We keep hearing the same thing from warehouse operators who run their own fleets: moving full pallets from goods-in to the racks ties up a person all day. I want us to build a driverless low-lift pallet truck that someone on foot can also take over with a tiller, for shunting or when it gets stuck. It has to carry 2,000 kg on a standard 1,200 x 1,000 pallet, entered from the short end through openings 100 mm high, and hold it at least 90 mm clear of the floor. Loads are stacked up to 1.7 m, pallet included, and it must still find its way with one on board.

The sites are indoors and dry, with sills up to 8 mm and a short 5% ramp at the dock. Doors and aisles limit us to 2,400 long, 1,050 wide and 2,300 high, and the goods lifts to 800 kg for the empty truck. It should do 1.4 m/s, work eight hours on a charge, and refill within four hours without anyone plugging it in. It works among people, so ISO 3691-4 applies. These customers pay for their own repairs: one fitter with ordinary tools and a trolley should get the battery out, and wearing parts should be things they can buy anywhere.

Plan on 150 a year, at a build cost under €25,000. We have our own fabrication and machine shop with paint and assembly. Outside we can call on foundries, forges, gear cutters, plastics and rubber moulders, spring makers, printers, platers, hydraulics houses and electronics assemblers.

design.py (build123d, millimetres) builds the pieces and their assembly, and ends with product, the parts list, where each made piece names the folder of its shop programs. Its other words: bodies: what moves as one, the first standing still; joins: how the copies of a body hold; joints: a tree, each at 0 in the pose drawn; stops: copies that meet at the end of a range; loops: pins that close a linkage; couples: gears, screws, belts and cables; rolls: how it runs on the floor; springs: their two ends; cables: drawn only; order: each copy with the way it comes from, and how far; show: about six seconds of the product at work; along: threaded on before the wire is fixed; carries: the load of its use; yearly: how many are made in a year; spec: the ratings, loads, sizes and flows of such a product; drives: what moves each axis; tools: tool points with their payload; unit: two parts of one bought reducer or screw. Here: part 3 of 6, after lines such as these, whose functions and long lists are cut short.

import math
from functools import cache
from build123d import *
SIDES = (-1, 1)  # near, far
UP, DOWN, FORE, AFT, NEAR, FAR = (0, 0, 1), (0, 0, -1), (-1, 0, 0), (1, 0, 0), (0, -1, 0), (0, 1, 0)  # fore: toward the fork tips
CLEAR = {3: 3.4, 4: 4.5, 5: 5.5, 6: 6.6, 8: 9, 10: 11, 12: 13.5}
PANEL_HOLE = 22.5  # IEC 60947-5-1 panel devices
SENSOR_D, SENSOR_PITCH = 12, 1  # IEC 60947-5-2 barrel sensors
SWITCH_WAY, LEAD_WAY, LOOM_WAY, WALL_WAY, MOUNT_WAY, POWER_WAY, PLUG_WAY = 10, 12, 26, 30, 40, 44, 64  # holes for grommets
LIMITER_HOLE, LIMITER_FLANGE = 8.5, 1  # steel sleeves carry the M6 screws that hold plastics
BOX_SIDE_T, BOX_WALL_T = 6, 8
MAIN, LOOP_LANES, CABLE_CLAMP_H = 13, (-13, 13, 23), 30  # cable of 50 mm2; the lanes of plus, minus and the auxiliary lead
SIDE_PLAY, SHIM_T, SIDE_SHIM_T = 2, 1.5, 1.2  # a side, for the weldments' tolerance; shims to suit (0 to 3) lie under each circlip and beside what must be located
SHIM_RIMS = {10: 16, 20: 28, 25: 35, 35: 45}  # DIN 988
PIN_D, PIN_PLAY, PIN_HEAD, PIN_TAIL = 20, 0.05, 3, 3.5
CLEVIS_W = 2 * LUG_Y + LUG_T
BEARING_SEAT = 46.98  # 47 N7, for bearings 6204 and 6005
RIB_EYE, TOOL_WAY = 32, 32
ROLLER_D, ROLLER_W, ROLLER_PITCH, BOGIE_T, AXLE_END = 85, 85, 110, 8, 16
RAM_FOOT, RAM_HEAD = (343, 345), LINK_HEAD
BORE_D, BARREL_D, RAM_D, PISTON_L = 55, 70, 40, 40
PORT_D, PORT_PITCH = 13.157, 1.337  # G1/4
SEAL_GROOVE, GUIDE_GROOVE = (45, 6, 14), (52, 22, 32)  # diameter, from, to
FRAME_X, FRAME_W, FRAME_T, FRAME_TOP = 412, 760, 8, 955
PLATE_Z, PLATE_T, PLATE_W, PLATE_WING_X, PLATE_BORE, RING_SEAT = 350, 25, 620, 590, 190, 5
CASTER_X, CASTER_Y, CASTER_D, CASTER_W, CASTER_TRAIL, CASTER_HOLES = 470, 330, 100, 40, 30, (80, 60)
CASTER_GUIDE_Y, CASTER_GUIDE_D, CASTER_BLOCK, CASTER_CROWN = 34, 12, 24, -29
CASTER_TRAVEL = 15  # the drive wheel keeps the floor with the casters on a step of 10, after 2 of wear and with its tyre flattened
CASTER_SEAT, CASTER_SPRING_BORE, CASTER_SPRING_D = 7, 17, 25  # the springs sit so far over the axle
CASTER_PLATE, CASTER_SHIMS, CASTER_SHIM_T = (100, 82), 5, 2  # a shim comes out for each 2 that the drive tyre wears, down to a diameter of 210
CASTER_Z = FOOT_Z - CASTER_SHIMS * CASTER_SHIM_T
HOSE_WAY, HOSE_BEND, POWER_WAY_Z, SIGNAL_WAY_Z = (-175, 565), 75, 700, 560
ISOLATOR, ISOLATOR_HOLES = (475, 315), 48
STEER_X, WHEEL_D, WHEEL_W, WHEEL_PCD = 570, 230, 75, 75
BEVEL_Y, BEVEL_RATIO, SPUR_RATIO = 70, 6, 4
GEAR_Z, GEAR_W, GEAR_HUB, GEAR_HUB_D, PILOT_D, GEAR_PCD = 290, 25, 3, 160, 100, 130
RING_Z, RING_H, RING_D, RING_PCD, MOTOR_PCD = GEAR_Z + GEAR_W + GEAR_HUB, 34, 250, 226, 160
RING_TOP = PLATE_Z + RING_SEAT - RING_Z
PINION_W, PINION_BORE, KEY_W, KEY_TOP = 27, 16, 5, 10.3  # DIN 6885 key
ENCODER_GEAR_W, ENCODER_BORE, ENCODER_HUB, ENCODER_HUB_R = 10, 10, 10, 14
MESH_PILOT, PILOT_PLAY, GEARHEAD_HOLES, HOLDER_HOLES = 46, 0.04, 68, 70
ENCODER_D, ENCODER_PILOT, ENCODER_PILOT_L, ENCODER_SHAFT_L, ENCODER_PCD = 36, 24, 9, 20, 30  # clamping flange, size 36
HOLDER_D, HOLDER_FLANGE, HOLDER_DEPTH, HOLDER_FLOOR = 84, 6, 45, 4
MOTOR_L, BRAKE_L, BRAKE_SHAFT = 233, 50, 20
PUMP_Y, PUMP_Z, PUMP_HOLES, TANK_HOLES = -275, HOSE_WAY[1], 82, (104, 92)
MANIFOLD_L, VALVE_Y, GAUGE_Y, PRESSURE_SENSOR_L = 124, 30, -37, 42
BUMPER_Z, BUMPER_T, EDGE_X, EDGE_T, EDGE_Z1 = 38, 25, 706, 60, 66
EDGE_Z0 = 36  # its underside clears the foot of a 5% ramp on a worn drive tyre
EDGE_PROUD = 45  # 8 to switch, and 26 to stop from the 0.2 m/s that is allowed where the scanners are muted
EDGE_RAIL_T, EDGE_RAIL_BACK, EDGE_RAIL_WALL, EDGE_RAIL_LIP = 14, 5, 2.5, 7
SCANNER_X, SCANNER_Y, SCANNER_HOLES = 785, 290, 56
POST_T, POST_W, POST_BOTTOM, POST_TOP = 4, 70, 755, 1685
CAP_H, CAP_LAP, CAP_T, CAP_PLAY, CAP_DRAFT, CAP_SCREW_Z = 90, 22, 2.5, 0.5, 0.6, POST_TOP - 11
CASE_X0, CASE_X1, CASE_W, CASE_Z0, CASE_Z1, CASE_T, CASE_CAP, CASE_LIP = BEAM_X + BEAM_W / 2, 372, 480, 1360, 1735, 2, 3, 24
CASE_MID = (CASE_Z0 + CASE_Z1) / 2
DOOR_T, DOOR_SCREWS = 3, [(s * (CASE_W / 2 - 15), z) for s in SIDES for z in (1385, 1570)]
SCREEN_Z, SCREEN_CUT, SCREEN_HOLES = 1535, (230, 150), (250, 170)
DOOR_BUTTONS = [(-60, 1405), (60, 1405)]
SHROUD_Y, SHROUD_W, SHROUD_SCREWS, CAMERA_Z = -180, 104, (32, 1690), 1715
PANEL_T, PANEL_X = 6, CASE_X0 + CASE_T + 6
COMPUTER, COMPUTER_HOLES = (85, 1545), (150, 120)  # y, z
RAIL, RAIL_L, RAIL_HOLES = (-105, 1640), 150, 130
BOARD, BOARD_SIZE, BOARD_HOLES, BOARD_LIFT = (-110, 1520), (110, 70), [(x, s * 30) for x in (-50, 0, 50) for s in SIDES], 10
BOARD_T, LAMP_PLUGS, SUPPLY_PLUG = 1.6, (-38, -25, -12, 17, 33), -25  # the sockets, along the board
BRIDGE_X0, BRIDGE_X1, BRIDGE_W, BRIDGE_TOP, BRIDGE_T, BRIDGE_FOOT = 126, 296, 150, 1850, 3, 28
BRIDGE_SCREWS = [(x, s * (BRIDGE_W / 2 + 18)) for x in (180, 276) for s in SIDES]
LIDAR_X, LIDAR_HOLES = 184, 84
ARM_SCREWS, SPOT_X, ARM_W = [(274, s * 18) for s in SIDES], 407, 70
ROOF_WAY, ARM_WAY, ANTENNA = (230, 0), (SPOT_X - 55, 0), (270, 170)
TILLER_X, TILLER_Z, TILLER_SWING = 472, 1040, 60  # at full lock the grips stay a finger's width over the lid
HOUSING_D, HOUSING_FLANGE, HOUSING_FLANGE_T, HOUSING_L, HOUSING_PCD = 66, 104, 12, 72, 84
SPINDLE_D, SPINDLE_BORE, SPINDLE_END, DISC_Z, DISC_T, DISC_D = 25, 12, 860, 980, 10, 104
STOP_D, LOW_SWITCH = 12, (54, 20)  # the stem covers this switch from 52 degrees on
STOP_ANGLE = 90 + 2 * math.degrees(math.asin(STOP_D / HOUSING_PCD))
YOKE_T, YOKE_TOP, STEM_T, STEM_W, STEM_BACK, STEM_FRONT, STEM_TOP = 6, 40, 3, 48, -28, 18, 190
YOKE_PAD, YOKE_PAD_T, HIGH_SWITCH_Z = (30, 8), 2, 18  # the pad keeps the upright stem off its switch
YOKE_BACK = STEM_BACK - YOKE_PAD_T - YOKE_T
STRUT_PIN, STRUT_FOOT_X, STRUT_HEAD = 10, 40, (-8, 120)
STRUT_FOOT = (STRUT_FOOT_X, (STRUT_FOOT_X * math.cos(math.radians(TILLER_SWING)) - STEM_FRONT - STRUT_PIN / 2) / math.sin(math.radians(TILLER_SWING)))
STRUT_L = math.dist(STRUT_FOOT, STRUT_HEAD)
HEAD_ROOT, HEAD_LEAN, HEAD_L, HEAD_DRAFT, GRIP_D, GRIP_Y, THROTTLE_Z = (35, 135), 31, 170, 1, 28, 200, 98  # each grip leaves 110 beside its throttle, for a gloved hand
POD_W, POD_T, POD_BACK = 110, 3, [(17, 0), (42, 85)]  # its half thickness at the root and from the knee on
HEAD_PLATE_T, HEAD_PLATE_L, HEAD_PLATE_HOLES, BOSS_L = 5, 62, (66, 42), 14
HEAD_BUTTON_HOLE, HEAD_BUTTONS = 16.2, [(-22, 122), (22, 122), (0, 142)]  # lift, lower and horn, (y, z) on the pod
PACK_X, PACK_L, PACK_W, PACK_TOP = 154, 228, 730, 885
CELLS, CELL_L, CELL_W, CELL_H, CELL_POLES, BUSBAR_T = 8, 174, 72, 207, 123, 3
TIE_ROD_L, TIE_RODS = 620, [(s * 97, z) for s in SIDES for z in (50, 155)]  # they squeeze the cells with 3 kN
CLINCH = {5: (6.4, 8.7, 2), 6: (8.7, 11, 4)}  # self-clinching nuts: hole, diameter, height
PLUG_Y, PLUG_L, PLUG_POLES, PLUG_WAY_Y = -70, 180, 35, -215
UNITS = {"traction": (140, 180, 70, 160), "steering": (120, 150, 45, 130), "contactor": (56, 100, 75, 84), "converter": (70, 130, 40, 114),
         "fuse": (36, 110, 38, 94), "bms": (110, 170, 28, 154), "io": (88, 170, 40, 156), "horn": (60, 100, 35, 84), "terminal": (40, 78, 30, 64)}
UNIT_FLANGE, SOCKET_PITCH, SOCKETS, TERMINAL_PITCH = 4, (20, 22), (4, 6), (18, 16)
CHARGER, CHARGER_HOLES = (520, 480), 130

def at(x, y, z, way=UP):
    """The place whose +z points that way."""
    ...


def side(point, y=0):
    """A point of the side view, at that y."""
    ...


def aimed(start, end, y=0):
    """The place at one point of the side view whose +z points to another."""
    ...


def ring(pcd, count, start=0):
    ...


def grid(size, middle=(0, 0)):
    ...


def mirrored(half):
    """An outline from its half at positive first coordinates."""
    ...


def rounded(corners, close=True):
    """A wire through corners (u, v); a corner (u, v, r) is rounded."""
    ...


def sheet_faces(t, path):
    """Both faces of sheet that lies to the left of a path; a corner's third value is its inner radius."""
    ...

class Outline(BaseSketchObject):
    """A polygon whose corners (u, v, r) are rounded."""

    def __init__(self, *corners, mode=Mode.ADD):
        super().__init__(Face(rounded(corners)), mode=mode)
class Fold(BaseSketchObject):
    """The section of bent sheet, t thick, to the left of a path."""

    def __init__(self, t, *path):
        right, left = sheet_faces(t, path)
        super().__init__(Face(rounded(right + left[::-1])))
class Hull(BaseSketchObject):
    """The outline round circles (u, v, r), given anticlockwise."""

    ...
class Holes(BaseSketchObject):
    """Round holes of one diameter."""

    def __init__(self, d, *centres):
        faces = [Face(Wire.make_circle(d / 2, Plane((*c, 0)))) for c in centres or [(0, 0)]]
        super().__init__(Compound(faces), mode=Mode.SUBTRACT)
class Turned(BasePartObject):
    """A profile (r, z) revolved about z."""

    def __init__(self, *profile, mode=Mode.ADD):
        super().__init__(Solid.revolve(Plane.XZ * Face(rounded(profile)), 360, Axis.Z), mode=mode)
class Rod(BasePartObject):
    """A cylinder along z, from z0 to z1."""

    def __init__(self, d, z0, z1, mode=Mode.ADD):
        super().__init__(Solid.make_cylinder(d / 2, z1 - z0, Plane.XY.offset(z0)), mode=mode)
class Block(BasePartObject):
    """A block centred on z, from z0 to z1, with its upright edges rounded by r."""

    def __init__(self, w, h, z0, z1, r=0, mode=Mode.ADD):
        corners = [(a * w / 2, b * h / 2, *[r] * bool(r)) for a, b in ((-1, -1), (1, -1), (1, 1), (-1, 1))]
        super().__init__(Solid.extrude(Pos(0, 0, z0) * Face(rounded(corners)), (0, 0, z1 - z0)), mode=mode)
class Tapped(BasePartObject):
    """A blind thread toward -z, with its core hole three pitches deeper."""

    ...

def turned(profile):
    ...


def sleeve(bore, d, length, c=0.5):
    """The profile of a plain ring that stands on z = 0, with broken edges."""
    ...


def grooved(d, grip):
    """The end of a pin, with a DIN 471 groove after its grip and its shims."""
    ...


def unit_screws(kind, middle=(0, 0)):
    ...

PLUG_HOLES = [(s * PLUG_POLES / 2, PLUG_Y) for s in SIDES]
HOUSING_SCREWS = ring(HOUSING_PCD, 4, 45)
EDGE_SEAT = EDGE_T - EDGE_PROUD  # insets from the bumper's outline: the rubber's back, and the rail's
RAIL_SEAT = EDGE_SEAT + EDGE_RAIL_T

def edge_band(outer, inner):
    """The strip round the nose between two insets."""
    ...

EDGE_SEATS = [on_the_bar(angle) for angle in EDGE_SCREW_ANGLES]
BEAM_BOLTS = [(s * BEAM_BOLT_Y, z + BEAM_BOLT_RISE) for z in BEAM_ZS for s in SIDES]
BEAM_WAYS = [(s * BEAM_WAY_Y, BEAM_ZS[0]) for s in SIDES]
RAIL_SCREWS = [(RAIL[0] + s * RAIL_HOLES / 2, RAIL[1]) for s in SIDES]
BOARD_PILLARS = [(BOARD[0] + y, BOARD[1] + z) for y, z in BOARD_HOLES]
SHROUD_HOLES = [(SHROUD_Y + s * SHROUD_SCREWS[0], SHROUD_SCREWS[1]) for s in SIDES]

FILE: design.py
def make_door():
    with BuildPart() as part:
        with BuildSketch(Plane.YZ):
            with Locations((0, CASE_MID)):
                RectangleRounded(CASE_W, CASE_Z1 - CASE_Z0, 6)
            with Locations((0, SCREEN_Z)):
                RectangleRounded(*SCREEN_CUT, 4, mode=Mode.SUBTRACT)
            Holes(CLEAR[5], *DOOR_SCREWS)
            Holes(CLEAR[4], *grid(SCREEN_HOLES, (0, SCREEN_Z)), *SHROUD_HOLES)
            Holes(PANEL_HOLE, *DOOR_BUTTONS)
            Holes(LEAD_WAY, (SHROUD_Y, CAMERA_Z))
        extrude(amount=DOOR_T)
    return part.part


def make_case_panel():
    with BuildPart() as part:
        with BuildSketch(Plane.YZ):
            with Locations((0, CASE_MID)):
                RectangleRounded(CASE_W - 2 * CASE_LIP - 4, 335, 8)
            Holes(CLEAR[8], *BEAM_BOLTS)
            Holes(WALL_WAY, *BEAM_WAYS)
            Holes(4, *grid(COMPUTER_HOLES, COMPUTER), *RAIL_SCREWS)
            Holes(3, *BOARD_PILLARS)
        extrude(amount=-PANEL_T)
    return part.part


def make_board():
    with BuildPart() as part:
        with BuildSketch():
            RectangleRounded(*BOARD_SIZE, 3)
            Holes(3.2, *BOARD_HOLES)
        extrude(amount=BOARD_T)
    return part.part


CAMERA_PLACE = Pos(20, 0, 0) * Rot(0, 100, 0)  # in its shroud, looking a little down


def make_camera_shroud():
    with BuildPart() as part:
        with BuildSketch(Plane.XZ):
            Outline((0, -42), (36, -86, 5), (52, -74, 5), (22, -26, 8), (24, 22, 8), (56, 46, 5), (46, 62, 5), (0, 26))
        extrude(amount=SHROUD_W / 2, both=True)
        with Locations(CAMERA_PLACE):
            Block(30, 94, 0, 12, 8, mode=Mode.SUBTRACT)
            with Locations((0, -22.5), (0, 22.5)):
                Rod(CLEAR[3], -6, 0, mode=Mode.SUBTRACT)
                Rod(7, -30, -6, mode=Mode.SUBTRACT)
        with Locations(at(0, 0, 0, AFT)):
            Rod(14, 0, 24, mode=Mode.SUBTRACT)
        with Locations(*[at(0, s * SHROUD_SCREWS[0], SHROUD_SCREWS[1] - CAMERA_Z, AFT) for s in SIDES]):
            Rod(3.4, 0, 15, mode=Mode.SUBTRACT)
    return part.part


def make_lidar_bridge():
    y, t = BRIDGE_W / 2, BRIDGE_T
    with BuildPart() as part:
        with BuildSketch(Plane.YZ.offset(BRIDGE_X0)):
            Fold(t, (y + BRIDGE_FOOT, CASE_Z1 + t), (y, CASE_Z1 + t, t), (y, BRIDGE_TOP, t), (-y, BRIDGE_TOP, t), (-y, CASE_Z1 + t, t), (-y - BRIDGE_FOOT, CASE_Z1 + t))
        extrude(amount=BRIDGE_X1 - BRIDGE_X0)
        for d, holes in ((CLEAR[6], BRIDGE_SCREWS + ARM_SCREWS), (CLEAR[5], grid((LIDAR_HOLES, LIDAR_HOLES), (LIDAR_X, 0))), (26, [(LIDAR_X, 0)])):
            with Locations(*holes):
                Rod(d, CASE_Z1, BRIDGE_TOP, mode=Mode.SUBTRACT)
    return part.part


def make_lamp_arm():
    t, y, root, end, low = BRIDGE_T, ARM_W / 2, ARM_SCREWS[0][0] - 32, SPOT_X + 30, -57
    with BuildPart() as part:
        with BuildSketch(Plane.YZ.offset(root)):
            Fold(t, (y, low), (y, 0, t), (-y, 0, t), (-y, low))
        extrude(amount=end - root)
        with BuildSketch(Plane.XZ):
            Outline((BRIDGE_X1 + 10, low), (end, -20), (end, low))
        extrude(amount=y, both=True, mode=Mode.SUBTRACT)
        for d, holes in ((CLINCH[6][0], ARM_SCREWS), (CLEAR[8], [(SPOT_X, 0)]), (LEAD_WAY, [ARM_WAY])):
            with Locations(*holes):
                Rod(d, -t, 0, mode=Mode.SUBTRACT)
    return part.part


# ---------------------------------------------------------------- tiller

HOUSING_TOP = FRAME_TOP + HOUSING_FLANGE_T
SWIVEL_BEARING_W = 12  # 6005
STOP_PINS = [ring(HOUSING_PCD, 1, s * STOP_ANGLE)[0] for s in SIDES]
ANGLE_SENSOR_SCREWS, ROTOR_COLLAR_R, ROTOR_SCREW_Z = ring(57, 2, 90), 22, 28
HEAD_PLACE = Pos(*side(HEAD_ROOT)) * Rot(0, HEAD_LEAN, 0)
_root, _knee = (Vector(-x, 0, z) for x, z in POD_BACK)
HEAD_SEAT = at(*(_root + _knee) / 2, tuple((_knee - _root).cross(Vector(FAR))))  # on the shell's slope, where it lies on the head plate
BUTTON_SEATS = [at(-POD_BACK[1][0], y, z, FORE) for y, z in HEAD_BUTTONS]
# Each boss of the shell: the x of its top, y and z
HEAD_BOSSES = [(POD_T + BOSS_L - half, s * y, z) for half, y, z in ((24, 15, 25), (POD_BACK[1][0], 34, 148), (GRIP_D / 2, GRIP_Y, 103)) for s in SIDES]


def housing_profile():
    r, rim, seat, w, end = HOUSING_D / 2, HOUSING_FLANGE / 2, BEARING_SEAT / 2, SWIVEL_BEARING_W, -HOUSING_L
    return [(seat + 0.5, end), (r - 1, end), (r, end + 1), (r, -HOUSING_FLANGE_T), (rim, -HOUSING_FLANGE_T), (rim, -1), (rim - 1, 0), (seat + 0.5, 0), (seat, -0.5), (seat, -w),
            (seat - 2.5, -w), (seat - 2.5, end + w), (seat, end + w), (seat, end + 0.5)]


def make_swivel_housing():
    with BuildPart() as part:
        Turned(*housing_profile())
        for d, holes in ((CLEAR[8], HOUSING_SCREWS), (STOP_D, STOP_PINS)):
            with Locations(*holes):
                Rod(d, -HOUSING_FLANGE_T, 0, mode=Mode.SUBTRACT)
        with Locations(*[at(x, y, -HOUSING_L, DOWN) for x, y in ANGLE_SENSOR_SCREWS]):
            Tapped(4, 10)
    return part.part


def spindle_profile():
    r, bore, clip = SPINDLE_D / 2, SPINDLE_BORE / 2, -HOUSING_L - 0.1
    end, disc, top = SPINDLE_END - HOUSING_TOP, DISC_Z - HOUSING_TOP, DISC_Z + DISC_T - HOUSING_TOP
    return [(bore + 1, end), (r - 1, end), (r, end + 1), (r, clip - 1.3), (11.95, clip - 1.3), (11.95, clip), (r, clip), (r, 0), (15.5, 0), (15.5, disc), (r, disc),
            (r, top - 1), (r - 1, top), (bore + 1, top), (bore, top - 1), (bore, end + 1)]


def make_tiller_spindle():
    return turned(spindle_profile())


def make_tiller_disc():
    with BuildPart() as part:
        with BuildSketch():
            Circle(DISC_D / 2)
            Holes(SPINDLE_D + 0.3)
            Holes(STOP_D, (HOUSING_PCD / 2, 0))
        extrude(amount=DISC_T)
    return part.part


YOKE_FOOT = DISC_Z + DISC_T - TILLER_Z
SWITCH_WAY_Z = YOKE_FOOT + 18


def make_yoke_cheek():
    back, end = YOKE_BACK, LOW_SWITCH[0] + 15
    with BuildPart() as part:
        with BuildSketch(Plane.XZ):
            Outline((back, YOKE_FOOT), (STRUT_FOOT_X, YOKE_FOOT), (end, 0, 20), (end, YOKE_TOP, 18), (back, YOKE_TOP))
            Holes(SENSOR_D, LOW_SWITCH)
            Holes(PIN_D)
            Holes(STRUT_PIN, STRUT_FOOT)
        extrude(amount=YOKE_T / 2, both=True)
    return part.part


def make_yoke_back():
    y = CLEVIS_W / 2 - YOKE_T
    with BuildPart() as part:
        with BuildSketch(Plane.YZ.offset(YOKE_BACK)):
            Outline(*mirrored([(y, YOKE_FOOT), (y, YOKE_TOP)]))
            Holes(SENSOR_D, (0, HIGH_SWITCH_Z))
            Holes(SWITCH_WAY, (0, SWITCH_WAY_Z))
        extrude(amount=YOKE_T)
    return part.part


def make_yoke_pad():
    """The upright stem stops on it."""
    with BuildPart() as part:
        with BuildSketch(Plane.YZ.offset(STEM_BACK)):
            with Locations((0, YOKE_TOP)):
                RectangleRounded(*YOKE_PAD, 2, align=(Align.CENTER, Align.MAX))
        extrude(amount=-YOKE_PAD_T)
    return part.part


def make_tiller_stem():
    y, foot, flat = STEM_W / 2, 6, STEM_BACK + 12
    low, high = [tuple((HEAD_PLACE * HEAD_SEAT * Pos(0, s * HEAD_PLATE_L / 2, HEAD_PLATE_T)).position)[::2] for s in (1, -1)]
    with BuildPart() as part:
        with BuildSketch(Plane.XY.offset(foot)):
            Fold(STEM_T, (flat, y), (STEM_BACK, y, 5), (STEM_BACK, -y, 5), (flat, -y))
        extrude(amount=STEM_TOP - foot)
        for s in SIDES:
            with BuildSketch(Plane.XZ.offset(s * (y - STEM_T / 2))):
                Outline((flat, foot), (flat, -STEM_FRONT, 16), (STEM_FRONT, -STEM_FRONT, STEM_FRONT), (STEM_FRONT, low[1] - 10), low, high, (flat, STEM_TOP))
            extrude(amount=STEM_T / 2, both=True)
        for d, point in ((PIN_D, (0, 0)), (STRUT_PIN, STRUT_HEAD)):
            with Locations(at(*side(point), FAR)):
                Rod(d, -y, y, mode=Mode.SUBTRACT)
    return part.part


def make_head_plate():
    with BuildPart() as part:
        with BuildSketch():
            RectangleRounded(HEAD_PLATE_HOLES[0] + 18, HEAD_PLATE_L, 6)
            Holes(6, *grid(HEAD_PLATE_HOLES))
            Holes(LEAD_WAY)
        extrude(amount=HEAD_PLATE_T)
    return part.part


SPACER = sleeve(STRUT_PIN + 0.2, 15, 15.5)


def make_strut_spacer():
    return turned(SPACER)


def strut_pin_profile(grip):
    return [(0, PIN_HEAD), (6.5, PIN_HEAD), (7, PIN_HEAD - 0.5), (7, 0), ((STRUT_PIN - PIN_PLAY) / 2, 0), *grooved(STRUT_PIN, grip)]


def make_strut_pin(grip):
    return turned(strut_pin_profile(grip))


@cache
def head_half(inset):
    """The half of the tiller head at +x, or the room in it: the pod and both grips."""
    (x0, z0), (x1, z1) = POD_BACK
    back = sheet_faces(inset, [(2 * x0 - x1, 2 * z0 - z1), (x1, z1, 70 - inset), (x1, HEAD_L + 10)])[1]
    path = Plane.YZ * rounded([(POD_W / 2 - 6, 144), (GRIP_Y, 144, 28), (GRIP_Y, 70, 30), (POD_W / 2 - 6, 46)], close=False)
    with BuildPart() as part:
        with BuildSketch(Plane.YZ):
            with Locations((0, HEAD_L / 2)):
                RectangleRounded(POD_W - 2 * inset, HEAD_L - 2 * inset, 18 - inset)
        extrude(amount=x1 + 1, taper=HEAD_DRAFT)
        with BuildSketch(Plane.XZ):
            Outline(*back, (-20, back[-1][1]), (-20, back[0][1]))
        extrude(amount=POD_W, both=True, mode=Mode.INTERSECT)
        raised = part.edges().filter_by(lambda e: e.bounding_box().min.X > 1)
        fillet(raised - raised.sort_by_distance((x1, 0, z1))[:2], 12 - inset)
        with BuildSketch(Plane(path @ 0, x_dir=AFT, z_dir=path % 0)):
            Circle(GRIP_D / 2 - inset)
            split(bisect_by=Plane.YZ)
        mirror(sweep(path=path), about=Plane.XZ)
    return part.part


def head_necks():
    """The room for the necks of both throttles and the belly button."""
    neck = turned([(0, -2 * POD_T), (PANEL_HOLE / 2, -2 * POD_T), (PANEL_HOLE / 2, 1), (0, 12)])
    return [place * neck for place in (*[at(0, s * POD_W / 2, THROTTLE_Z, (0, s, 0)) for s in SIDES], at(0, 0, HEAD_L))]


def head_wall(turn):
    """One half's wall, with the half holes for the necks of the controls."""
    with BuildPart() as part:
        add(head_half(0), rotation=(0, 0, turn))
        add(head_half(POD_T), rotation=(0, 0, turn), mode=Mode.SUBTRACT)
        add(head_necks(), mode=Mode.SUBTRACT)
    return part.part


@cache
def shell_moulding():
    with BuildPart() as part:
        add(head_wall(180))
        for place in HEAD_BOSSES:
            with Locations(at(*place, FORE)):
                Turned((0, 0), (3.8, 0), (4, BOSS_L + 1.5), (0, BOSS_L + 1.5))
                Turned((0, 0), (1.8, 0), (1.65, BOSS_L), (0, BOSS_L), mode=Mode.SUBTRACT)
    return part.part


def make_head_shell():
    with BuildPart() as part:
        add(shell_moulding())
        for d, holes in ((LIMITER_HOLE, grid(HEAD_PLATE_HOLES)), (LEAD_WAY, [(0, 0)])):
            with Locations(*[HEAD_SEAT * Pos(*p) for p in holes]):
                Rod(d, -POD_T - 1, 1, mode=Mode.SUBTRACT)
        with Locations(*BUTTON_SEATS):
            Rod(HEAD_BUTTON_HOLE, -POD_T - 1, 1, mode=Mode.SUBTRACT)
    return part.part


SCREW_WELL = [(0, 0), (CLEAR[4] / 2, 0), (CLEAR[4] / 2, POD_T), (4.5, POD_T), (5.3, 80), (0, 80)]


def make_head_cover():
    """Its wells reach down to the shell's bosses."""
    with BuildPart() as wells:
        with Locations(*[at(*place, AFT) for place in HEAD_BOSSES]):
            Turned((0, 0), (6.5, 0), (7.3, 80), (0, 80))
        add(head_half(POD_T / 2) + Solid.make_box(40, 400, 200, Plane((-40, -200, 0))), mode=Mode.INTERSECT)
    with BuildPart() as part:
        add(head_wall(0))
        add(wells.part)
        with Locations(*[at(*place, AFT) for place in HEAD_BOSSES]):
            Turned(*SCREW_WELL, mode=Mode.SUBTRACT)
    return part.part

# ---------------------------------------------------------------- bought parts, to their catalogue sizes

@cache
def screw(size):
    """ISO 4762 cap screw, ISO 7380 button head, ISO 10642 countersunk or tapping screw, by its name."""
    kind, d, length = size.split()[0], *map(float, size.split()[1].lstrip("M").split("x"))
    with BuildPart() as part:
        if kind == "TAPPING":
            Turned((0, -length), (0.4, -length), (d / 2, 0.8 * d - length), (d / 2, 0), (4, 0), (4, 2), (2.6, 3.5), (0, 3.5))
            Block(4, 0.9, 2, 3.5, mode=Mode.SUBTRACT)
        elif kind == "ISO10642":
            Turned((0, -length), (d / 2 - 0.4, -length), (d / 2, 0.4 - length), (d / 2, -0.62 * d), (1.12 * d, 0), (0, 0))
            with BuildSketch():
                RegularPolygon(0.33 * d, 6)
            extrude(amount=-0.4 * d, mode=Mode.SUBTRACT)
        else:
            rim, high = ({3: 5.5, 4: 7, 5: 8.5, 6: 10, 8: 13, 10: 16, 12: 18}[d] / 2, d) if kind == "ISO4762" else ({4: 7.6, 5: 9.5, 6: 10.5, 8: 14}[d] / 2, 0.55 * d)
            crown = [(rim, 0.9 * d), (rim - 0.1 * d, d)] if kind == "ISO4762" else [(rim, 0.15 * high), (0.9 * rim, 0.4 * high), (0.4 * rim, high)]
            Turned((0, -length), (d / 2 - 0.4, -length), (d / 2, 0.4 - length), (d / 2, 0), (rim, 0), *crown, (0, high))
            with BuildSketch(Plane.XY.offset(high)):
                RegularPolygon((0.45 if kind == "ISO4762" else 0.33) * d, 6)
            extrude(amount=-0.55 * high, mode=Mode.SUBTRACT)
    return part.part


@cache
def nut(d, flats, height):
    with BuildPart() as part:
        with BuildSketch():
            RegularPolygon(flats / 2, 6, major_radius=False)
            Holes(d)
        extrude(amount=height)
    return part.part


@cache
def bush(bore, d, length):
    with BuildPart() as part:
        Rod(d, 0, length)
        Rod(bore, 0, length, mode=Mode.SUBTRACT)
    return part.part


@cache
def circlip(d):
    """DIN 471, as it sits in its groove."""
    groove, t, rim, lug = {10: (9.6, 1, 1.8, 0.7), 20: (19, 1.2, 2.6, 1), 25: (23.9, 1.2, 3, 1)}[d]
    with BuildPart() as part:
        with BuildSketch():
            with Locations((-0.5 * lug, 0)):
                Circle(groove / 2 + rim - 0.5 * lug)
            with Locations((groove / 2 + lug, 0)):
                RectangleRounded(6 * lug, 11 * lug, 1.8 * lug)
            Holes(groove)
            Holes(2 * lug, *[(groove / 2 + 1.7 * lug, s * 3.2 * lug) for s in SIDES])
            Rectangle(d, 2 * lug, align=(Align.MIN, Align.CENTER), mode=Mode.SUBTRACT)
        extrude(amount=t)
    return part.part


def grease_nipple():
    with BuildPart() as part:
        add(nut(2, 7, 3))
        Turned((1, -5.5), (3, -5.5), (3, 3), (2.2, 3), (2.2, 6), (3.25, 7.5), (2.2, 10.5), (1, 10.5))
    return part.part


def blanking_plug():
    """Its barb snaps behind the box side."""
    r, back = TOOL_WAY / 2 - 0.1, -BOX_SIDE_T - 0.1
    return turned([(r - 1.5, back - 3), (r - 0.5, back - 3), (r + 0.5, back), (r, back), (r, 0), (r + 2, 0), (r + 1, 1.5), (0, 1.5), (0, 0), (r - 1.5, 0)])


def bow_handle():
    with BuildPart() as part:
        path = rounded([(-60, 0), (-60, 35, 15), (60, 35, 15), (60, 0)], close=False)
        with BuildSketch(Plane(path @ 0, z_dir=path % 0)):
            Circle(5)
        sweep(path=path)
    return part.part


def tie_rod():
    return turned([(0, 0), (4, 0), (4, 0.6 - TIE_ROD_L), (3.4, -TIE_ROD_L), (0, -TIE_ROD_L)])


def shim(d, t=SHIM_T):
    """A pack of DIN 988 shim rings, drawn as one."""
    return bush(d + 0.1, SHIM_RIMS[d], t)


def cable_clamp():
    """Both halves, drawn as one."""
    with BuildPart() as part:
        Block(60, 30, 0, CABLE_CLAMP_H, 3)
        for lane, d in zip(LOOP_LANES, (MAIN, MAIN, 4)):
            with Locations(at(lane, 0, CABLE_CLAMP_H / 2, FAR)):
                Rod(d, -15, 15, mode=Mode.SUBTRACT)
        Rod(CLEAR[8], 0, CABLE_CLAMP_H, mode=Mode.SUBTRACT)
    return part.part


def set_screw():
    """ISO 4026 M4 x 10."""
    return turned([(0, 0), (2, 0), (2, -9.5), (1.5, -10), (0, -10)])


def clinch_nut(d):
    hole, rim, height = CLINCH[d]
    return turned([(d / 2, -0.9), (hole / 2, -0.9), (hole / 2, 0), (rim / 2, 0), (rim / 2, height), (d / 2, height)])


def limiter(t):
    """A flanged sleeve through a wall t thick, from the face that the screw bears on."""
    return turned([(3.15, 0), (7.5, 0), (7.5, -LIMITER_FLANGE), (4, -LIMITER_FLANGE), (4, -LIMITER_FLANGE - t), (3.15, -LIMITER_FLANGE - t)])


def grommet(name):
    """A rubber bush whose flange lies on z = 0."""
    hole, length, _ = GROMMETS[name]
    r = hole / 2
    return turned([(r - 1.5, -length), (r - 0.5, -length), (r, 0.5 - length), (r, 0), (r + 3, 0), (r + 3, 2, 1), (r - 1.5, 2, 1)])


def dowel(d, length):
    return turned([(0, 0), (d / 2 - 0.5, 0), (d / 2, 0.5), (d / 2, length - 0.5), (d / 2 - 0.5, length), (0, length)])


def standoff(d, flats, length, stud):
    with BuildPart() as part:
        with BuildSketch():
            RegularPolygon(flats / 2, 6, major_radius=False)
        extrude(amount=length)
        Rod(d, -stud, 0)
        Rod(d, length - min(2.5 * d, length - 2), length, mode=Mode.SUBTRACT)
    return part.part


def load_roller():
    r, w, seat = ROLLER_D / 2, ROLLER_W / 2, BEARING_SEAT / 2
    return turned([(seat, -w), (r - 2, -w), (r, 2 - w), (r, w - 2), (r - 2, w), (seat, w), (seat, w - 14), (20.5, w - 14), (20.5, 14 - w), (seat, 14 - w)])

def gearbox_housing():
    """Helical and bevel wheel gearbox; its origin is the wheel's centre."""
    top = GEAR_Z - WHEEL_D / 2
    with BuildPart() as part:
        with Locations(at(0, 0, 0, FAR)):
            Turned((0, 42), (70, 42), (78, 50), (78, 108), (50, 125), (0, 125))
        with Locations((0, BEVEL_Y)):
            Block(70, 52, 40, 125, 20)
        with BuildSketch(Plane.XY.offset(121)):
            Hull((0, 0, 82), (0, BEVEL_Y, 65))
        extrude(amount=34)
        Rod(GEAR_HUB_D, 155, top)
        Rod(PILOT_D - 0.05, top, top + GEAR_W + GEAR_HUB + 6)
        with Locations(at(0, 0, 0, FAR)):
            Turned((0, 42), (22.55, 42), (22.55, 54), (70, 54), (70, 102), (22.55, 102), (22.55, 118.1), (0, 118.1), mode=Mode.SUBTRACT)
        with Locations((0, BEVEL_Y)):
            Rod(24.1, 60, 130, mode=Mode.SUBTRACT)
        with BuildSketch(Plane.XY.offset(128)):
            Hull((0, 0, 20), (0, BEVEL_Y, 58))
        extrude(amount=22, mode=Mode.SUBTRACT)
        Rod(40.1, 150, 220, mode=Mode.SUBTRACT)
        with Locations(*ring(GEAR_PCD, 6)):
            Rod(10, top - 22, top, mode=Mode.SUBTRACT)
    return part.part


def gearbox_output():
    with BuildPart() as part:
        Turned((0, 6), (22.5, 6), (22.5, 20), (50, 20), (50, 41.5), (22.5, 41.5), (22.5, 84), (66, 84), (66, 94), (30, 101.8), (22.5, 101.8), (22.5, 118), (0, 118))
        with Locations(*ring(WHEEL_PCD, 5, 90)):
            Rod(12, 20, 41.5, mode=Mode.SUBTRACT)
    return part.part


def gearbox_bevel_shaft():
    return turned([(0, 44), (9, 44), (13, 66), (12, 66), (12, 128.2), (55.5, 128.2), (55.5, 149), (0, 149)])


def gearbox_input():
    with BuildPart() as part:
        Turned((0, 128.2), (13.5, 128.2), (13.5, 150), (20, 150), (20, 209), (9.5, 209), (9.5, 176), (0, 176))
        with Locations((6, 0)):
            Block(12.6, 6, 176, 209, mode=Mode.SUBTRACT)
    return part.part


def wheel_rim():
    with BuildPart() as part:
        Turned((22.55, 6), (72, 6), (78, -WHEEL_W / 2), (90, -WHEEL_W / 2), (90, WHEEL_W / 2), (78, WHEEL_W / 2), (72, 20), (22.55, 20))
        with Locations(*ring(WHEEL_PCD, 5, 90)):
            Rod(CLEAR[12], 6, 20, mode=Mode.SUBTRACT)
    return part.part


def wheel_tyre():
    return turned([(90, -WHEEL_W / 2), (WHEEL_D / 2, 2 - WHEEL_W / 2, 6), (WHEEL_D / 2, WHEEL_W / 2 - 2, 6), (90, WHEEL_W / 2)])


def slewing_inner():
    with BuildPart() as part:
        Turned((PILOT_D / 2, 0), (92, 0), (92, 14), (96, 18), (92, 22), (92, RING_H), (PILOT_D / 2, RING_H))
        with Locations(*ring(GEAR_PCD, 6)):
            Rod(CLEAR[10], 0, RING_H, mode=Mode.SUBTRACT)
            Rod(17.5, RING_H - 11, RING_H, mode=Mode.SUBTRACT)
        with Locations(*ring(MOTOR_PCD, 4, 45)):
            Rod(8, RING_H - 18, RING_H, mode=Mode.SUBTRACT)
    return part.part


def slewing_outer():
    r, top = (RING_D - PILOT_PLAY) / 2, RING_TOP
    with BuildPart() as part:
        Turned((92.05, 3), (r, 3), (r, top - 1), (r - 1, top), (92.05, top), (92.05, 22.02), (96.07, 18), (92.05, 13.98))
        with Locations(*ring(RING_PCD, 6, 30)):
            Rod(10, top - 24, top, mode=Mode.SUBTRACT)
    return part.part


def motor_stator():
    with BuildPart() as part:
        Turned((15.05, -4), (PILOT_D / 2 - 0.03, -4), (PILOT_D / 2 - 0.03, 0), (90, 0), (90, 12), (66, 12), (66, MOTOR_L), (15.05, MOTOR_L), (15.05, MOTOR_L - 20), (56, MOTOR_L - 20),
               (56, 185), (40.4, 185), (40.4, 45), (56, 45), (56, 18), (15.05, 18))
        with Locations(*[(0, 0, z) for z in range(40, 181, 14)]):  # cooling ribs
            Turned((66, 0), (70, 1), (70, 4), (66, 5))
        with Locations((74, 0)):
            Block(30, 60, 190, MOTOR_L - 3, 4)
        with Locations(*ring(MOTOR_PCD, 4, 45)):
            Rod(CLEAR[8], 0, 12, mode=Mode.SUBTRACT)
        with Locations(*ring(112, 3, 60)):
            Rod(6, MOTOR_L - 14, MOTOR_L, mode=Mode.SUBTRACT)
    return part.part


def motor_rotor():
    end = MOTOR_L + BRAKE_L + 20
    with BuildPart() as part:
        Turned((0, -58), (9.5, -58), (9.5, -28), (15, -28), (15, 18.1), (20, 18.1), (20, 45), (40, 45), (40, 185), (20, 185), (20, MOTOR_L - 20.1), (15, MOTOR_L - 20.1),
               (15, MOTOR_L + 2), (BRAKE_SHAFT / 2, MOTOR_L + 2), (BRAKE_SHAFT / 2, MOTOR_L + 32), (5, MOTOR_L + 32), (5, end), (0, end))
        with Locations((6, 0)):  # DIN 6885 keys for the gearbox and the brake
            Block(12, 6, -56, -32)
            Block(13, 6, MOTOR_L + 5, MOTOR_L + 29)
        with Locations((5.5, 0)):
            Block(2, 10, end - 16, end, mode=Mode.SUBTRACT)
    return part.part


def brake_disc():
    """The brake's keyed hub with its friction disc."""
    with BuildPart() as part:
        Turned((BRAKE_SHAFT / 2, 2), (18, 2), (18, 8.05), (45, 8.05), (45, 17.95), (18, 17.95), (18, 32), (BRAKE_SHAFT / 2, 32))
        with Locations((6, 0)):
            Block(13.6, 6, 2, 32, mode=Mode.SUBTRACT)
    return part.part


def encoder_wheel():
    """The magnet wheel, on the flat of the motor's shaft."""
    with BuildPart() as part:
        with BuildSketch(Plane.XY.offset(6)):
            Circle(15)
            Holes(10)
            with Locations((5.5, 0)):
                Rectangle(2, 10)
        extrude(amount=14)
    return part.part


def angle_rotor():
    """The angle sensor's magnet ring, with the collar for its set screw."""
    with BuildPart() as part:
        Turned((SPINDLE_D / 2, 3), (16.95, 3), (16.95, 22.5), (ROTOR_COLLAR_R, 22.5), (ROTOR_COLLAR_R, 33), (SPINDLE_D / 2, 33))
        with Locations(at(0, 0, ROTOR_SCREW_Z, AFT)):
            Rod(4, 0, ROTOR_COLLAR_R, mode=Mode.SUBTRACT)
    return part.part


def motor_brake():
    with BuildPart() as part:
        Turned((18.1, 0), (63, 0), (63, 8), (48, 8), (48, 18), (63, 18), (63, BRAKE_L), (18.1, BRAKE_L), (18.1, 18), (46, 18), (46, 8), (18.1, 8))
        with Locations(*ring(112, 3, 60)):
            Rod(12, 8, 18)
            Rod(CLEAR[6], 0, BRAKE_L, mode=Mode.SUBTRACT)
        with Locations(*ring(68, 2, 90)):
            Rod(4, BRAKE_L - 10, BRAKE_L, mode=Mode.SUBTRACT)
    return part.part


def hollow_encoder(d, bore, height, holes, through=False):
    with BuildPart() as part:
        Rod(d, 0, height)
        with BuildSketch():
            SlotCenterToCenter(holes, 10, rotation=90)
            Holes(CLEAR[4], *ring(holes, 2, 90))
        extrude(amount=4)
        Rod(bore, 0, height - 6 * (not through), mode=Mode.SUBTRACT)
    return part.part


GEARHEAD_NOSE = GEAR_Z + PINION_W + 2 - PLATE_Z - PLATE_T


def gearhead_case():
    with BuildPart() as part:
        Block(86, 86, 0, 8, 8)
        Turned((10.05, GEARHEAD_NOSE), ((MESH_PILOT - PILOT_PLAY) / 2, GEARHEAD_NOSE), ((MESH_PILOT - PILOT_PLAY) / 2, 4), (38, 4), (38, 78), (40, 78), (40, 168), (30, 168), (30, 186), (0, 186), (0, -10), (10.05, -10))
        with Locations(*grid((GEARHEAD_HOLES, GEARHEAD_HOLES))):
            Rod(CLEAR[6], 0, 8, mode=Mode.SUBTRACT)
    return part.part


def gearhead_shaft():
    with BuildPart() as part:
        Turned((3, 0.5), (PINION_BORE / 2, 0.5), (PINION_BORE / 2, PINION_W), (10, PINION_W), (10, PLATE_Z + PLATE_T - GEAR_Z - 9.1), (0, PLATE_Z + PLATE_T - GEAR_Z - 9.1), (0, 18), (3, 18))
        with Locations((7.5, 0)):
            Block(5, KEY_W, 3, PINION_W - 2)
    return part.part


ENCODER_GEAR_Z = PLATE_Z + PLATE_T - HOLDER_DEPTH - ENCODER_PILOT_L - ENCODER_SHAFT_L - 1


def encoder_case():
    """Its origin is in the face of its clamping flange."""
    pilot, r = (ENCODER_PILOT - PILOT_PLAY) / 2, ENCODER_D / 2
    with BuildPart() as part:
        Turned((5.05, -ENCODER_PILOT_L), (pilot, -ENCODER_PILOT_L), (pilot, 0), (r, 0), (r, 48), (6, 48), (6, 60), (0, 60), (0, 12), (5.05, 12))
        with Locations(*ring(ENCODER_PCD, 3)):
            Rod(3, 0, 6, mode=Mode.SUBTRACT)
    return part.part


def encoder_shaft():
    with BuildPart() as part:
        Rod(ENCODER_BORE, 1, 1 + ENCODER_SHAFT_L + ENCODER_PILOT_L + 11.9)
        with Locations((5.5, 0)):
            Block(2, 10, 0, ENCODER_GEAR_W + ENCODER_HUB, mode=Mode.SUBTRACT)
    return part.part


def pump_block():
    """The power unit's motor and manifold, with its lowering valve, relief valve and hose elbow; its origin is on its mounting face."""
    with BuildPart() as part:
        with Locations((62, 0)):
            Block(MANIFOLD_L, 112, -30, 30, 6)
        with Locations(at(MANIFOLD_L, VALVE_Y, 0, AFT)):
            Rod(36, 0, 48)
        with Locations(at(MANIFOLD_L, -3, 0, AFT)):
            Rod(22, 0, 26)
        with Locations(at(MANIFOLD_L, GAUGE_Y, 0, AFT)):  # G1/4 gauge port, behind the check valve
            Rod(PORT_D, -14, 0, mode=Mode.SUBTRACT)
        with Locations(at(90, 56, 0, FAR)):
            Rod(19, 0, HOSE_WAY[0] - PUMP_Y - 46)
        with Locations(at(90, HOSE_WAY[0] - PUMP_Y, 0, FORE)):
            Rod(14, 0, 26)
        with Locations(*[at(0, s * PUMP_HOLES / 2, 0, AFT) for s in SIDES]):
            Rod(10, 0, 20, mode=Mode.SUBTRACT)
        with Locations((62, 0)):
            Turned((0, 30), (56, 30), (56, 190, 10), (0, 190))
            with Locations(*grid(TANK_HOLES)):
                Rod(5, -30, -18, mode=Mode.SUBTRACT)
        with Locations(*[at(112, s * 18, 160, AFT) for s in SIDES]):
            Rod(12, 0, 22)
    return part.part


def pump_tank():
    with BuildPart() as part:
        with Locations((62, 0)):
            Turned((0, -175), (58, -175, 16), (58, -30), (0, -30))
            Block(MANIFOLD_L, 112, -34, -30, 6)
            with Locations(*grid(TANK_HOLES)):
                Rod(CLEAR[5], -34, -30, mode=Mode.SUBTRACT)
        with Locations(at(112, 0, -62, AFT)):
            Rod(26, 0, 34)
    return part.part


def piston_seal():
    """A U-cup, open toward the oil; its outer lip is drawn as it stands free."""
    a, b = SEAL_GROOVE[0] / 2, BORE_D / 2
    return turned([(a, 0), (a + 1.5, 0), (a + 2.7, 2.5), (b - 1, 0), (b + 0.7, 0), (b + 0.7, 4), (b, 7), (a, 7)])


def port_adapter():
    with BuildPart() as part:
        add(nut(6, 19, 8))
        Rod(PORT_D, -11, 0)
        Rod(14, 8, 22)
        Rod(6, -11, 22, mode=Mode.SUBTRACT)
    return part.part


def pressure_sensor():
    with BuildPart() as part:
        add(nut(6, 19, 8))
        Rod(PORT_D, -11, 0)
        Rod(18, 0, PRESSURE_SENSOR_L - 12)
        Rod(12, 0, PRESSURE_SENSOR_L)
    return part.part


def caster_plate():
    with BuildPart() as part:
        Block(*CASTER_PLATE, -9, 0, 8)
        Turned((0, -6), (30, -6), (30, -15), (10, -15), (10, -22), (0, -22))
        with Locations(*grid(CASTER_HOLES)):
            Rod(8, -9, 0, mode=Mode.SUBTRACT)
    return part.part


CASTER_AXLE, CASTER_GUIDES = CASTER_D / 2 - CASTER_Z, [(-CASTER_TRAIL, s * CASTER_GUIDE_Y) for s in SIDES]
CASTER_SPRING_Z = CASTER_AXLE + CASTER_SEAT


def caster_yoke():
    """A crown, arched over the wheel, with two guide rods; a collar and a shoulder on each end the axle's travel."""
    low, r, stop, shoulder = CASTER_SPRING_Z - CASTER_BLOCK, CASTER_GUIDE_D / 2, CASTER_SPRING_Z + CASTER_TRAVEL, CASTER_SPRING_BORE / 2 - 0.5
    with BuildPart() as part:
        Turned((10.05, -15.1), (32, -15.1), (32, CASTER_CROWN), (0, CASTER_CROWN), (0, -22.1), (10.05, -22.1))
        with BuildSketch(Plane.XY.offset(CASTER_CROWN)):
            Hull((0, 0, 31), *[(*p, 12) for p in CASTER_GUIDES[::-1]])
        extrude(amount=9)
        with Locations(at(-CASTER_TRAIL, 0, CASTER_AXLE + CASTER_TRAVEL, FAR)):
            Rod(CASTER_D + 2, -CASTER_W / 2 - 1, CASTER_W / 2 + 1, mode=Mode.SUBTRACT)
        with Locations(*CASTER_GUIDES):
            Turned((0, low - 5), (9, low - 5), (9, low), (r, low), (r, stop), (shoulder, stop), (shoulder, CASTER_CROWN), (0, CASTER_CROWN))
    return part.part


def caster_axle():
    with BuildPart() as part:
        with Locations(at(-CASTER_TRAIL, 0, CASTER_AXLE, FAR)):
            Rod(12, -CASTER_GUIDE_Y, CASTER_GUIDE_Y)
        with Locations(*CASTER_GUIDES):
            Block(CASTER_SPRING_D, 2 * CASTER_GUIDE_Y - CASTER_W - 1, CASTER_SPRING_Z - CASTER_BLOCK, CASTER_SPRING_Z, 5)
            Rod(CASTER_GUIDE_D + 0.1, CASTER_SPRING_Z - CASTER_BLOCK, CASTER_SPRING_Z, mode=Mode.SUBTRACT)
    return part.part


def caster_wheel():
    r, w = CASTER_D / 2, CASTER_W / 2
    return turned([(6.05, -w - 0.4), (14, -w - 0.4), (16, 6 - w), (34, 6 - w), (36, -w), (r, -w, 4), (r, w, 4), (36, w), (34, w - 6), (16, w - 6), (14, w + 0.4), (6.05, w + 0.4)])


def scanner_body():
    with BuildPart() as part:
        Block(96, 96, -48, 0, 26)
        with Locations(*[(x - SCANNER_X, y - SCANNER_Y) for x, y in grid((SCANNER_HOLES, SCANNER_HOLES), (SCANNER_X, SCANNER_Y))]):
            Rod(5, -10, 0, mode=Mode.SUBTRACT)
    return part.part


def scanner_window():
    return turned([(0, -82), (32, -82, 4), (42, -48), (0, -48)])


def edge_layer(outer, inner, margin=0):
    """The band between two insets, lower than the edge by a margin above and below."""
    return Solid.extrude(Pos(0, 0, EDGE_Z0 + margin) * edge_band(outer, inner).face(), (0, 0, EDGE_Z1 - EDGE_Z0 - 2 * margin))


def safety_edge():
    """Its T-foot sits behind the lips of the rail."""
    lip = EDGE_SEAT + EDGE_RAIL_WALL
    layers = [edge_layer(-EDGE_PROUD, EDGE_SEAT), edge_layer(EDGE_SEAT, lip, EDGE_RAIL_LIP), edge_layer(lip, lip + 3, EDGE_RAIL_WALL + 1)]
    with BuildPart() as part:
        add(layers)
    return part.part


def edge_rail():
    """A C-rail that backs the rubber over its whole height."""
    lip, back = EDGE_SEAT + EDGE_RAIL_WALL, RAIL_SEAT - EDGE_RAIL_BACK
    bar, room = edge_layer(EDGE_SEAT, RAIL_SEAT), [edge_layer(EDGE_SEAT - 1, back - 1, EDGE_RAIL_LIP), edge_layer(lip, back, EDGE_RAIL_WALL)]
    with BuildPart() as part:
        add(bar)
        add(room, mode=Mode.SUBTRACT)
        with Locations((0, 0, BUMPER_Z)), Locations(*EDGE_SEATS):
            Rod(7, -1, EDGE_RAIL_BACK + 1, mode=Mode.SUBTRACT)
    return part.part


def barrel_sensor(nose):
    """M12 sensor; it seats at z = 0, and its face is at -nose."""
    with BuildPart() as part:
        add(nut(4, 17, 4))
        Rod(SENSOR_D, -nose, 14)
    return part.part


def threaded_sensor(length):
    """M12 sensor that is set by a lock nut; its face is at z = 0."""
    with BuildPart() as part:
        Rod(SENSOR_D, -length, 0)
    return part.part


def shoulder_screw(shoulder):
    top = shoulder + 5
    with BuildPart() as part:
        Turned((0, -9.5), (3, -9.5), (3, 0), (4, 0), (4, shoulder), (6.5, shoulder), (6.5, top), (0, top))
        with BuildSketch(Plane.XY.offset(top)):
            RegularPolygon(2.3, 6)
        extrude(amount=-3, mode=Mode.SUBTRACT)
    return part.part


def flanged_unit(kind):
    """A controller, contactor, converter, horn, terminal block or fuse holder on its two-hole flange."""
    w, h, depth, holes = UNITS[kind]
    with BuildPart() as part:
        Block(w, h, 0, UNIT_FLANGE, 4)
        Block(w - 4, holes - 16, UNIT_FLANGE, depth - 10, 5)
        with GridLocations(*{"traction": (w / 5, holes / 2, 5, 2), "io": (*SOCKET_PITCH, *SOCKETS), "horn": (0, 0, 1, 1), "terminal": (*TERMINAL_PITCH, 2, 3)}.get(kind, (0, holes / 2, 1, 2))):
            Rod(50 if kind == "horn" else 12, depth - 10, depth)  # terminals, keyed M12 sockets, or the horn's diaphragm
        with Locations(*unit_screws(kind)):
            Rod(CLEAR[6 if kind in ("traction", "steering") else 5], 0, UNIT_FLANGE, mode=Mode.SUBTRACT)
    return part.part


def charger_base():
    with BuildPart() as part:
        Block(130, 150, 0, 18, 10)
        with Locations((0, -28), (0, 28)):
            Block(110, 36, 14, 18, 6, mode=Mode.SUBTRACT)
        Block(110, 8, 14, 18, 3, mode=Mode.SUBTRACT)
        with Locations(*[(0, s * CHARGER_HOLES / 2) for s in SIDES]):
            Rod(CLEAR[6], 0, 18, mode=Mode.SUBTRACT)
    return part.part


def charger_pad(width=36, r=6):
    with BuildPart() as part:
        Block(110, width, 14, 22, r)
    return part.part


def isolator():
    """It hangs under the deck; its origin is on its mounting face."""
    with BuildPart() as part:
        Block(70, 64, -77, 0, 6)
        Turned((0, 0), (10, 0), (10, 16), (4, 16), (4, 28), (0, 28))
        with Locations(*[at(35, s * 16, -57, AFT) for s in SIDES]):
            Rod(12, 0, 10)
        with Locations(*[(0, s * ISOLATOR_HOLES / 2) for s in SIDES]):
            Rod(5, -10, 0, mode=Mode.SUBTRACT)
    return part.part


def isolator_knob():
    return turned([(4, 16), (11, 16), (11, 28), (22, 30), (22, 42, 8), (0, 44), (0, 30), (4, 30)])


def cell():
    with BuildPart() as part:
        Block(CELL_L, CELL_W, 0, CELL_H - 4, 3)
        with Locations(*ring(CELL_POLES, 2)):
            Rod(18, CELL_H - 4, CELL_H)
            Rod(6, CELL_H - 9, CELL_H, mode=Mode.SUBTRACT)
        Block(26, 14, CELL_H - 5, CELL_H - 4, 6, mode=Mode.SUBTRACT)  # vent
    return part.part


def cable_lug():
    with BuildPart() as part:
        with BuildSketch():
            Hull((0, 0, 10), (26, 0, 8))
            Holes(CLEAR[6])
        extrude(amount=BUSBAR_T)
        with Locations((26, 0)):
            Rod(15, BUSBAR_T, 22)
    return part.part


def battery_plug():
    with BuildPart() as part:
        Block(70, PLUG_L, 0, 33, 4)
        with Locations(*[(x, 0) for x, _ in PLUG_HOLES]):
            Rod(6, 0, 12, mode=Mode.SUBTRACT)
    return part.part


def panel_device(*head, depth=36):
    """A lamp or button with an M22 x 1.5 neck, seated at z = 0."""
    return turned([(0, -depth), (9, -depth), (9, -16), (11, -16), (11, 0), *head])


def head_button():
    """A button with an M16 x 1 neck, seated at z = 0."""
    return turned([(0, -20), (7, -20), (7, -12), (8, -12), (8, 0), (10, 0), (10, 3), (7, 3), (7, 5, 1), (0, 5)])


def throttle():
    with BuildPart() as part:
        add(panel_device((16, 0), (16, 20, 3), (0, 20), depth=22))
        with BuildSketch(Plane.XY.offset(4)):
            SlotOverall(48, 30, rotation=90)
        extrude(amount=15)
    return part.part


def belly_button():
    with BuildPart() as part:
        with BuildSketch(Plane.XZ):
            Outline((-10, 0), (43, 0), (43, -50), (52, -46, 4), (54, 20, 22), (-10, 14, 8))
        extrude(amount=27, both=True)
        Turned((0, -22), (9, -22), (9, -16), (11, -16), (11, 0), (0, 0))
    return part.part


def strut_tube():
    with BuildPart() as part:
        Turned((0, 7), (7.5, 9), (7.5, 80), (3.03, 80), (3.03, 12), (0, 12))
        with Locations(at(0, 0, 0, FAR)):
            Rod(18, -5, 5)
            Rod(STRUT_PIN + 0.1, -5, 5, mode=Mode.SUBTRACT)
    return part.part


def strut_rod():
    with BuildPart() as part:
        Rod(6, 7, STRUT_L - 66)
        with Locations(at(0, 0, 0, FAR)):
            Rod(18, -5, 5)
            Rod(STRUT_PIN + 0.1, -5, 5, mode=Mode.SUBTRACT)
    return part.part


def signal_lamp():
    return turned([(2.25, 0), (18, 0), (18, -45), (6, -45), (6, -4), (2.25, -4)])


def lidar_body():
    with BuildPart() as part:
        Block(116, 116, 0, 143, 30)
        fillet(part.edges().group_by(Axis.Z)[-1], 16)
        with Locations(*grid((LIDAR_HOLES, LIDAR_HOLES))):
            Rod(5, 0, 12, mode=Mode.SUBTRACT)
    return part.part


def lidar_window():
    return turned([(0, 143), (40, 143), (43, 194, 5), (0, 194)])


def spot_lamp():
    with BuildPart() as part:
        Rod(8, -14, 0)
        Block(30, 40, 0, 26, 6)
        with Locations(Pos(0, 0, 58) * Rot(0, 105, 0)):
            Turned((0, -30), (26, -30, 8), (37, 0), (37, 30), (32, 30), (32, 27), (0, 27))
    return part.part


def camera():
    with BuildPart() as part:
        Block(25, 90, 0, 25, 8)
        with Locations((0, -22.5), (0, 22.5)):
            Rod(3, 0, 5, mode=Mode.SUBTRACT)
        with Locations((0, -30), (0, 0), (0, 30)):
            Rod(10, 24, 25, mode=Mode.SUBTRACT)
    return part.part


def screen():
    with BuildPart() as part:
        Block(SCREEN_HOLES[0] + 16, SCREEN_HOLES[1] + 16, 0, 12, 8)
        Block(SCREEN_CUT[0] - 2, SCREEN_CUT[1] - 2, -36, 0, 4)
        Block(218, 136, 11, 12, mode=Mode.SUBTRACT)
        with Locations(*grid(SCREEN_HOLES)):
            Rod(4, 0, 9, mode=Mode.SUBTRACT)
    return part.part


def computer():
    with BuildPart() as part:
        Block(COMPUTER_HOLES[0] + 14, COMPUTER_HOLES[1] + 14, 0, 3, 4)
        Block(COMPUTER_HOLES[0] - 16, COMPUTER_HOLES[1] + 14, 3, 50, 3)
        with GridLocations(12, 0, 11, 1):
            Block(3, COMPUTER_HOLES[1] + 6, 50, 64)
        with Locations(*grid(COMPUTER_HOLES)):
            Rod(CLEAR[4], 0, 3, mode=Mode.SUBTRACT)
    return part.part


def din_rail():
    """EN 60715 top-hat rail 35 x 7.5."""
    with BuildPart() as part:
        with BuildSketch(Plane.YZ):
            Outline(*mirrored([(13.5, 0), (13.5, 6.5), (17.5, 6.5), (17.5, 7.5), (12.5, 7.5), (12.5, 1)]))
        extrude(amount=RAIL_L / 2, both=True)
        with Locations(*ring(RAIL_HOLES, 2)):
            Rod(CLEAR[4], 0, 1, mode=Mode.SUBTRACT)
    return part.part


def rail_module(width, depth):
    """A housing that clips on the EN 60715 rail."""
    with BuildPart() as part:
        with BuildSketch(Plane.YZ):
            Outline(*mirrored([(17.5, 7.5), (17.5, 6.5), (17, 6.5), (17.5, 4), (19, 4), (19, 20), (21, 20), (21, 7.5), (48, 7.5), (48, depth - 20), (30, depth - 20), (30, depth)]))
        extrude(amount=width / 2, both=True)
    return part.part


# ---------------------------------------------------------------- where the copies stand

SCREWS = {
    "Lid screw": "ISO7380 M6x10", "Prop screw": "ISO4762 M5x30", "Pack screw": "ISO4762 M8x25", "Clamp screw": "ISO4762 M8x20", "Pole screw": "ISO4762 M6x12", "Pack case screw": "ISO7380 M5x10",
    "Shelf unit screw": "ISO4762 M5x10", "Plug screw": "ISO4762 M6x12", "Wheel bolt": "ISO4762 M12x30", "Gear screw": "ISO4762 M10x70", "Ring screw": "ISO4762 M10x40",
    "Motor screw": "ISO4762 M8x25", "Brake screw": "ISO4762 M6x60", "Encoder screw": "ISO4762 M4x12", "Gearhead screw": "ISO4762 M6x25", "Pinion screw": "ISO4762 M6x16",
    "Steering encoder screw": "ISO4762 M5x20", "Pump screw": "ISO4762 M10x25", "Tank screw": "ISO4762 M5x12", "Heat plate screw": "ISO4762 M6x16", "Controller screw": "ISO4762 M6x12",
    "Wall unit screw": "ISO4762 M5x10", "Charger screw": "ISO4762 M6x25", "Caster screw": "ISO4762 M8x30", "Scanner screw": "ISO4762 M5x20", "Bumper screw": "ISO4762 M10x40",
    "Cowl screw": "ISO7380 M6x12", "Hood screw": "ISO7380 M6x12", "Mast screw": "ISO4762 M12x25", "Cap screw": "ISO7380 M4x8", "Lamp screw": "TAPPING 4.2x16",
    "Case bolt": "ISO4762 M8x60", "Panel screw": "ISO7380 M4x6", "Computer screw": "ISO4762 M4x8", "Board screw": "ISO4762 M3x6", "Door screw": "ISO7380 M5x10", "Screen screw": "ISO4762 M4x10",
    "Shroud screw": "TAPPING 4.2x16", "Camera screw": "ISO4762 M3x10", "Bridge screw": "ISO7380 M6x12", "Lidar screw": "ISO4762 M5x12", "Housing screw": "ISO7380 M8x20",
    "Pump plate screw": "ISO4762 M8x20", "Cell rail screw": "ISO4762 M5x16", "Head screw": "ISO7380 M6x10", "Cover screw": "TAPPING 4.2x16",
    "Skid screw": "ISO10642 M4x20", "Slide screw": "ISO10642 M5x12", "Lever pin screw": "ISO7380 M5x10", "Encoder flange screw": "ISO4762 M3x8", "Isolator screw": "ISO7380 M5x16",
    "Edge rail screw": "ISO7380 M6x16", "Cable clamp screw": "ISO4762 M8x40",
}

HINGE = Pos(TILLER_X, 0, TILLER_Z)
HEAD = HINGE * HEAD_PLACE
WHEEL = Pos(STEER_X, 0, WHEEL_D / 2)
MOTOR_Z = RING_Z + RING_H
CYLINDER = aimed(RAM_FOOT, RAM_HEAD)
PACK = Pos(PACK_X, 0, 0)
DOOR_X = CASE_X1 + DOOR_T
LAMP_Z = POST_TOP + CAP_H - CAP_T - BOSS_L
STRUT_A, STRUT_B = [(TILLER_X + x, TILLER_Z + z) for x, z in (STRUT_FOOT, STRUT_HEAD)]
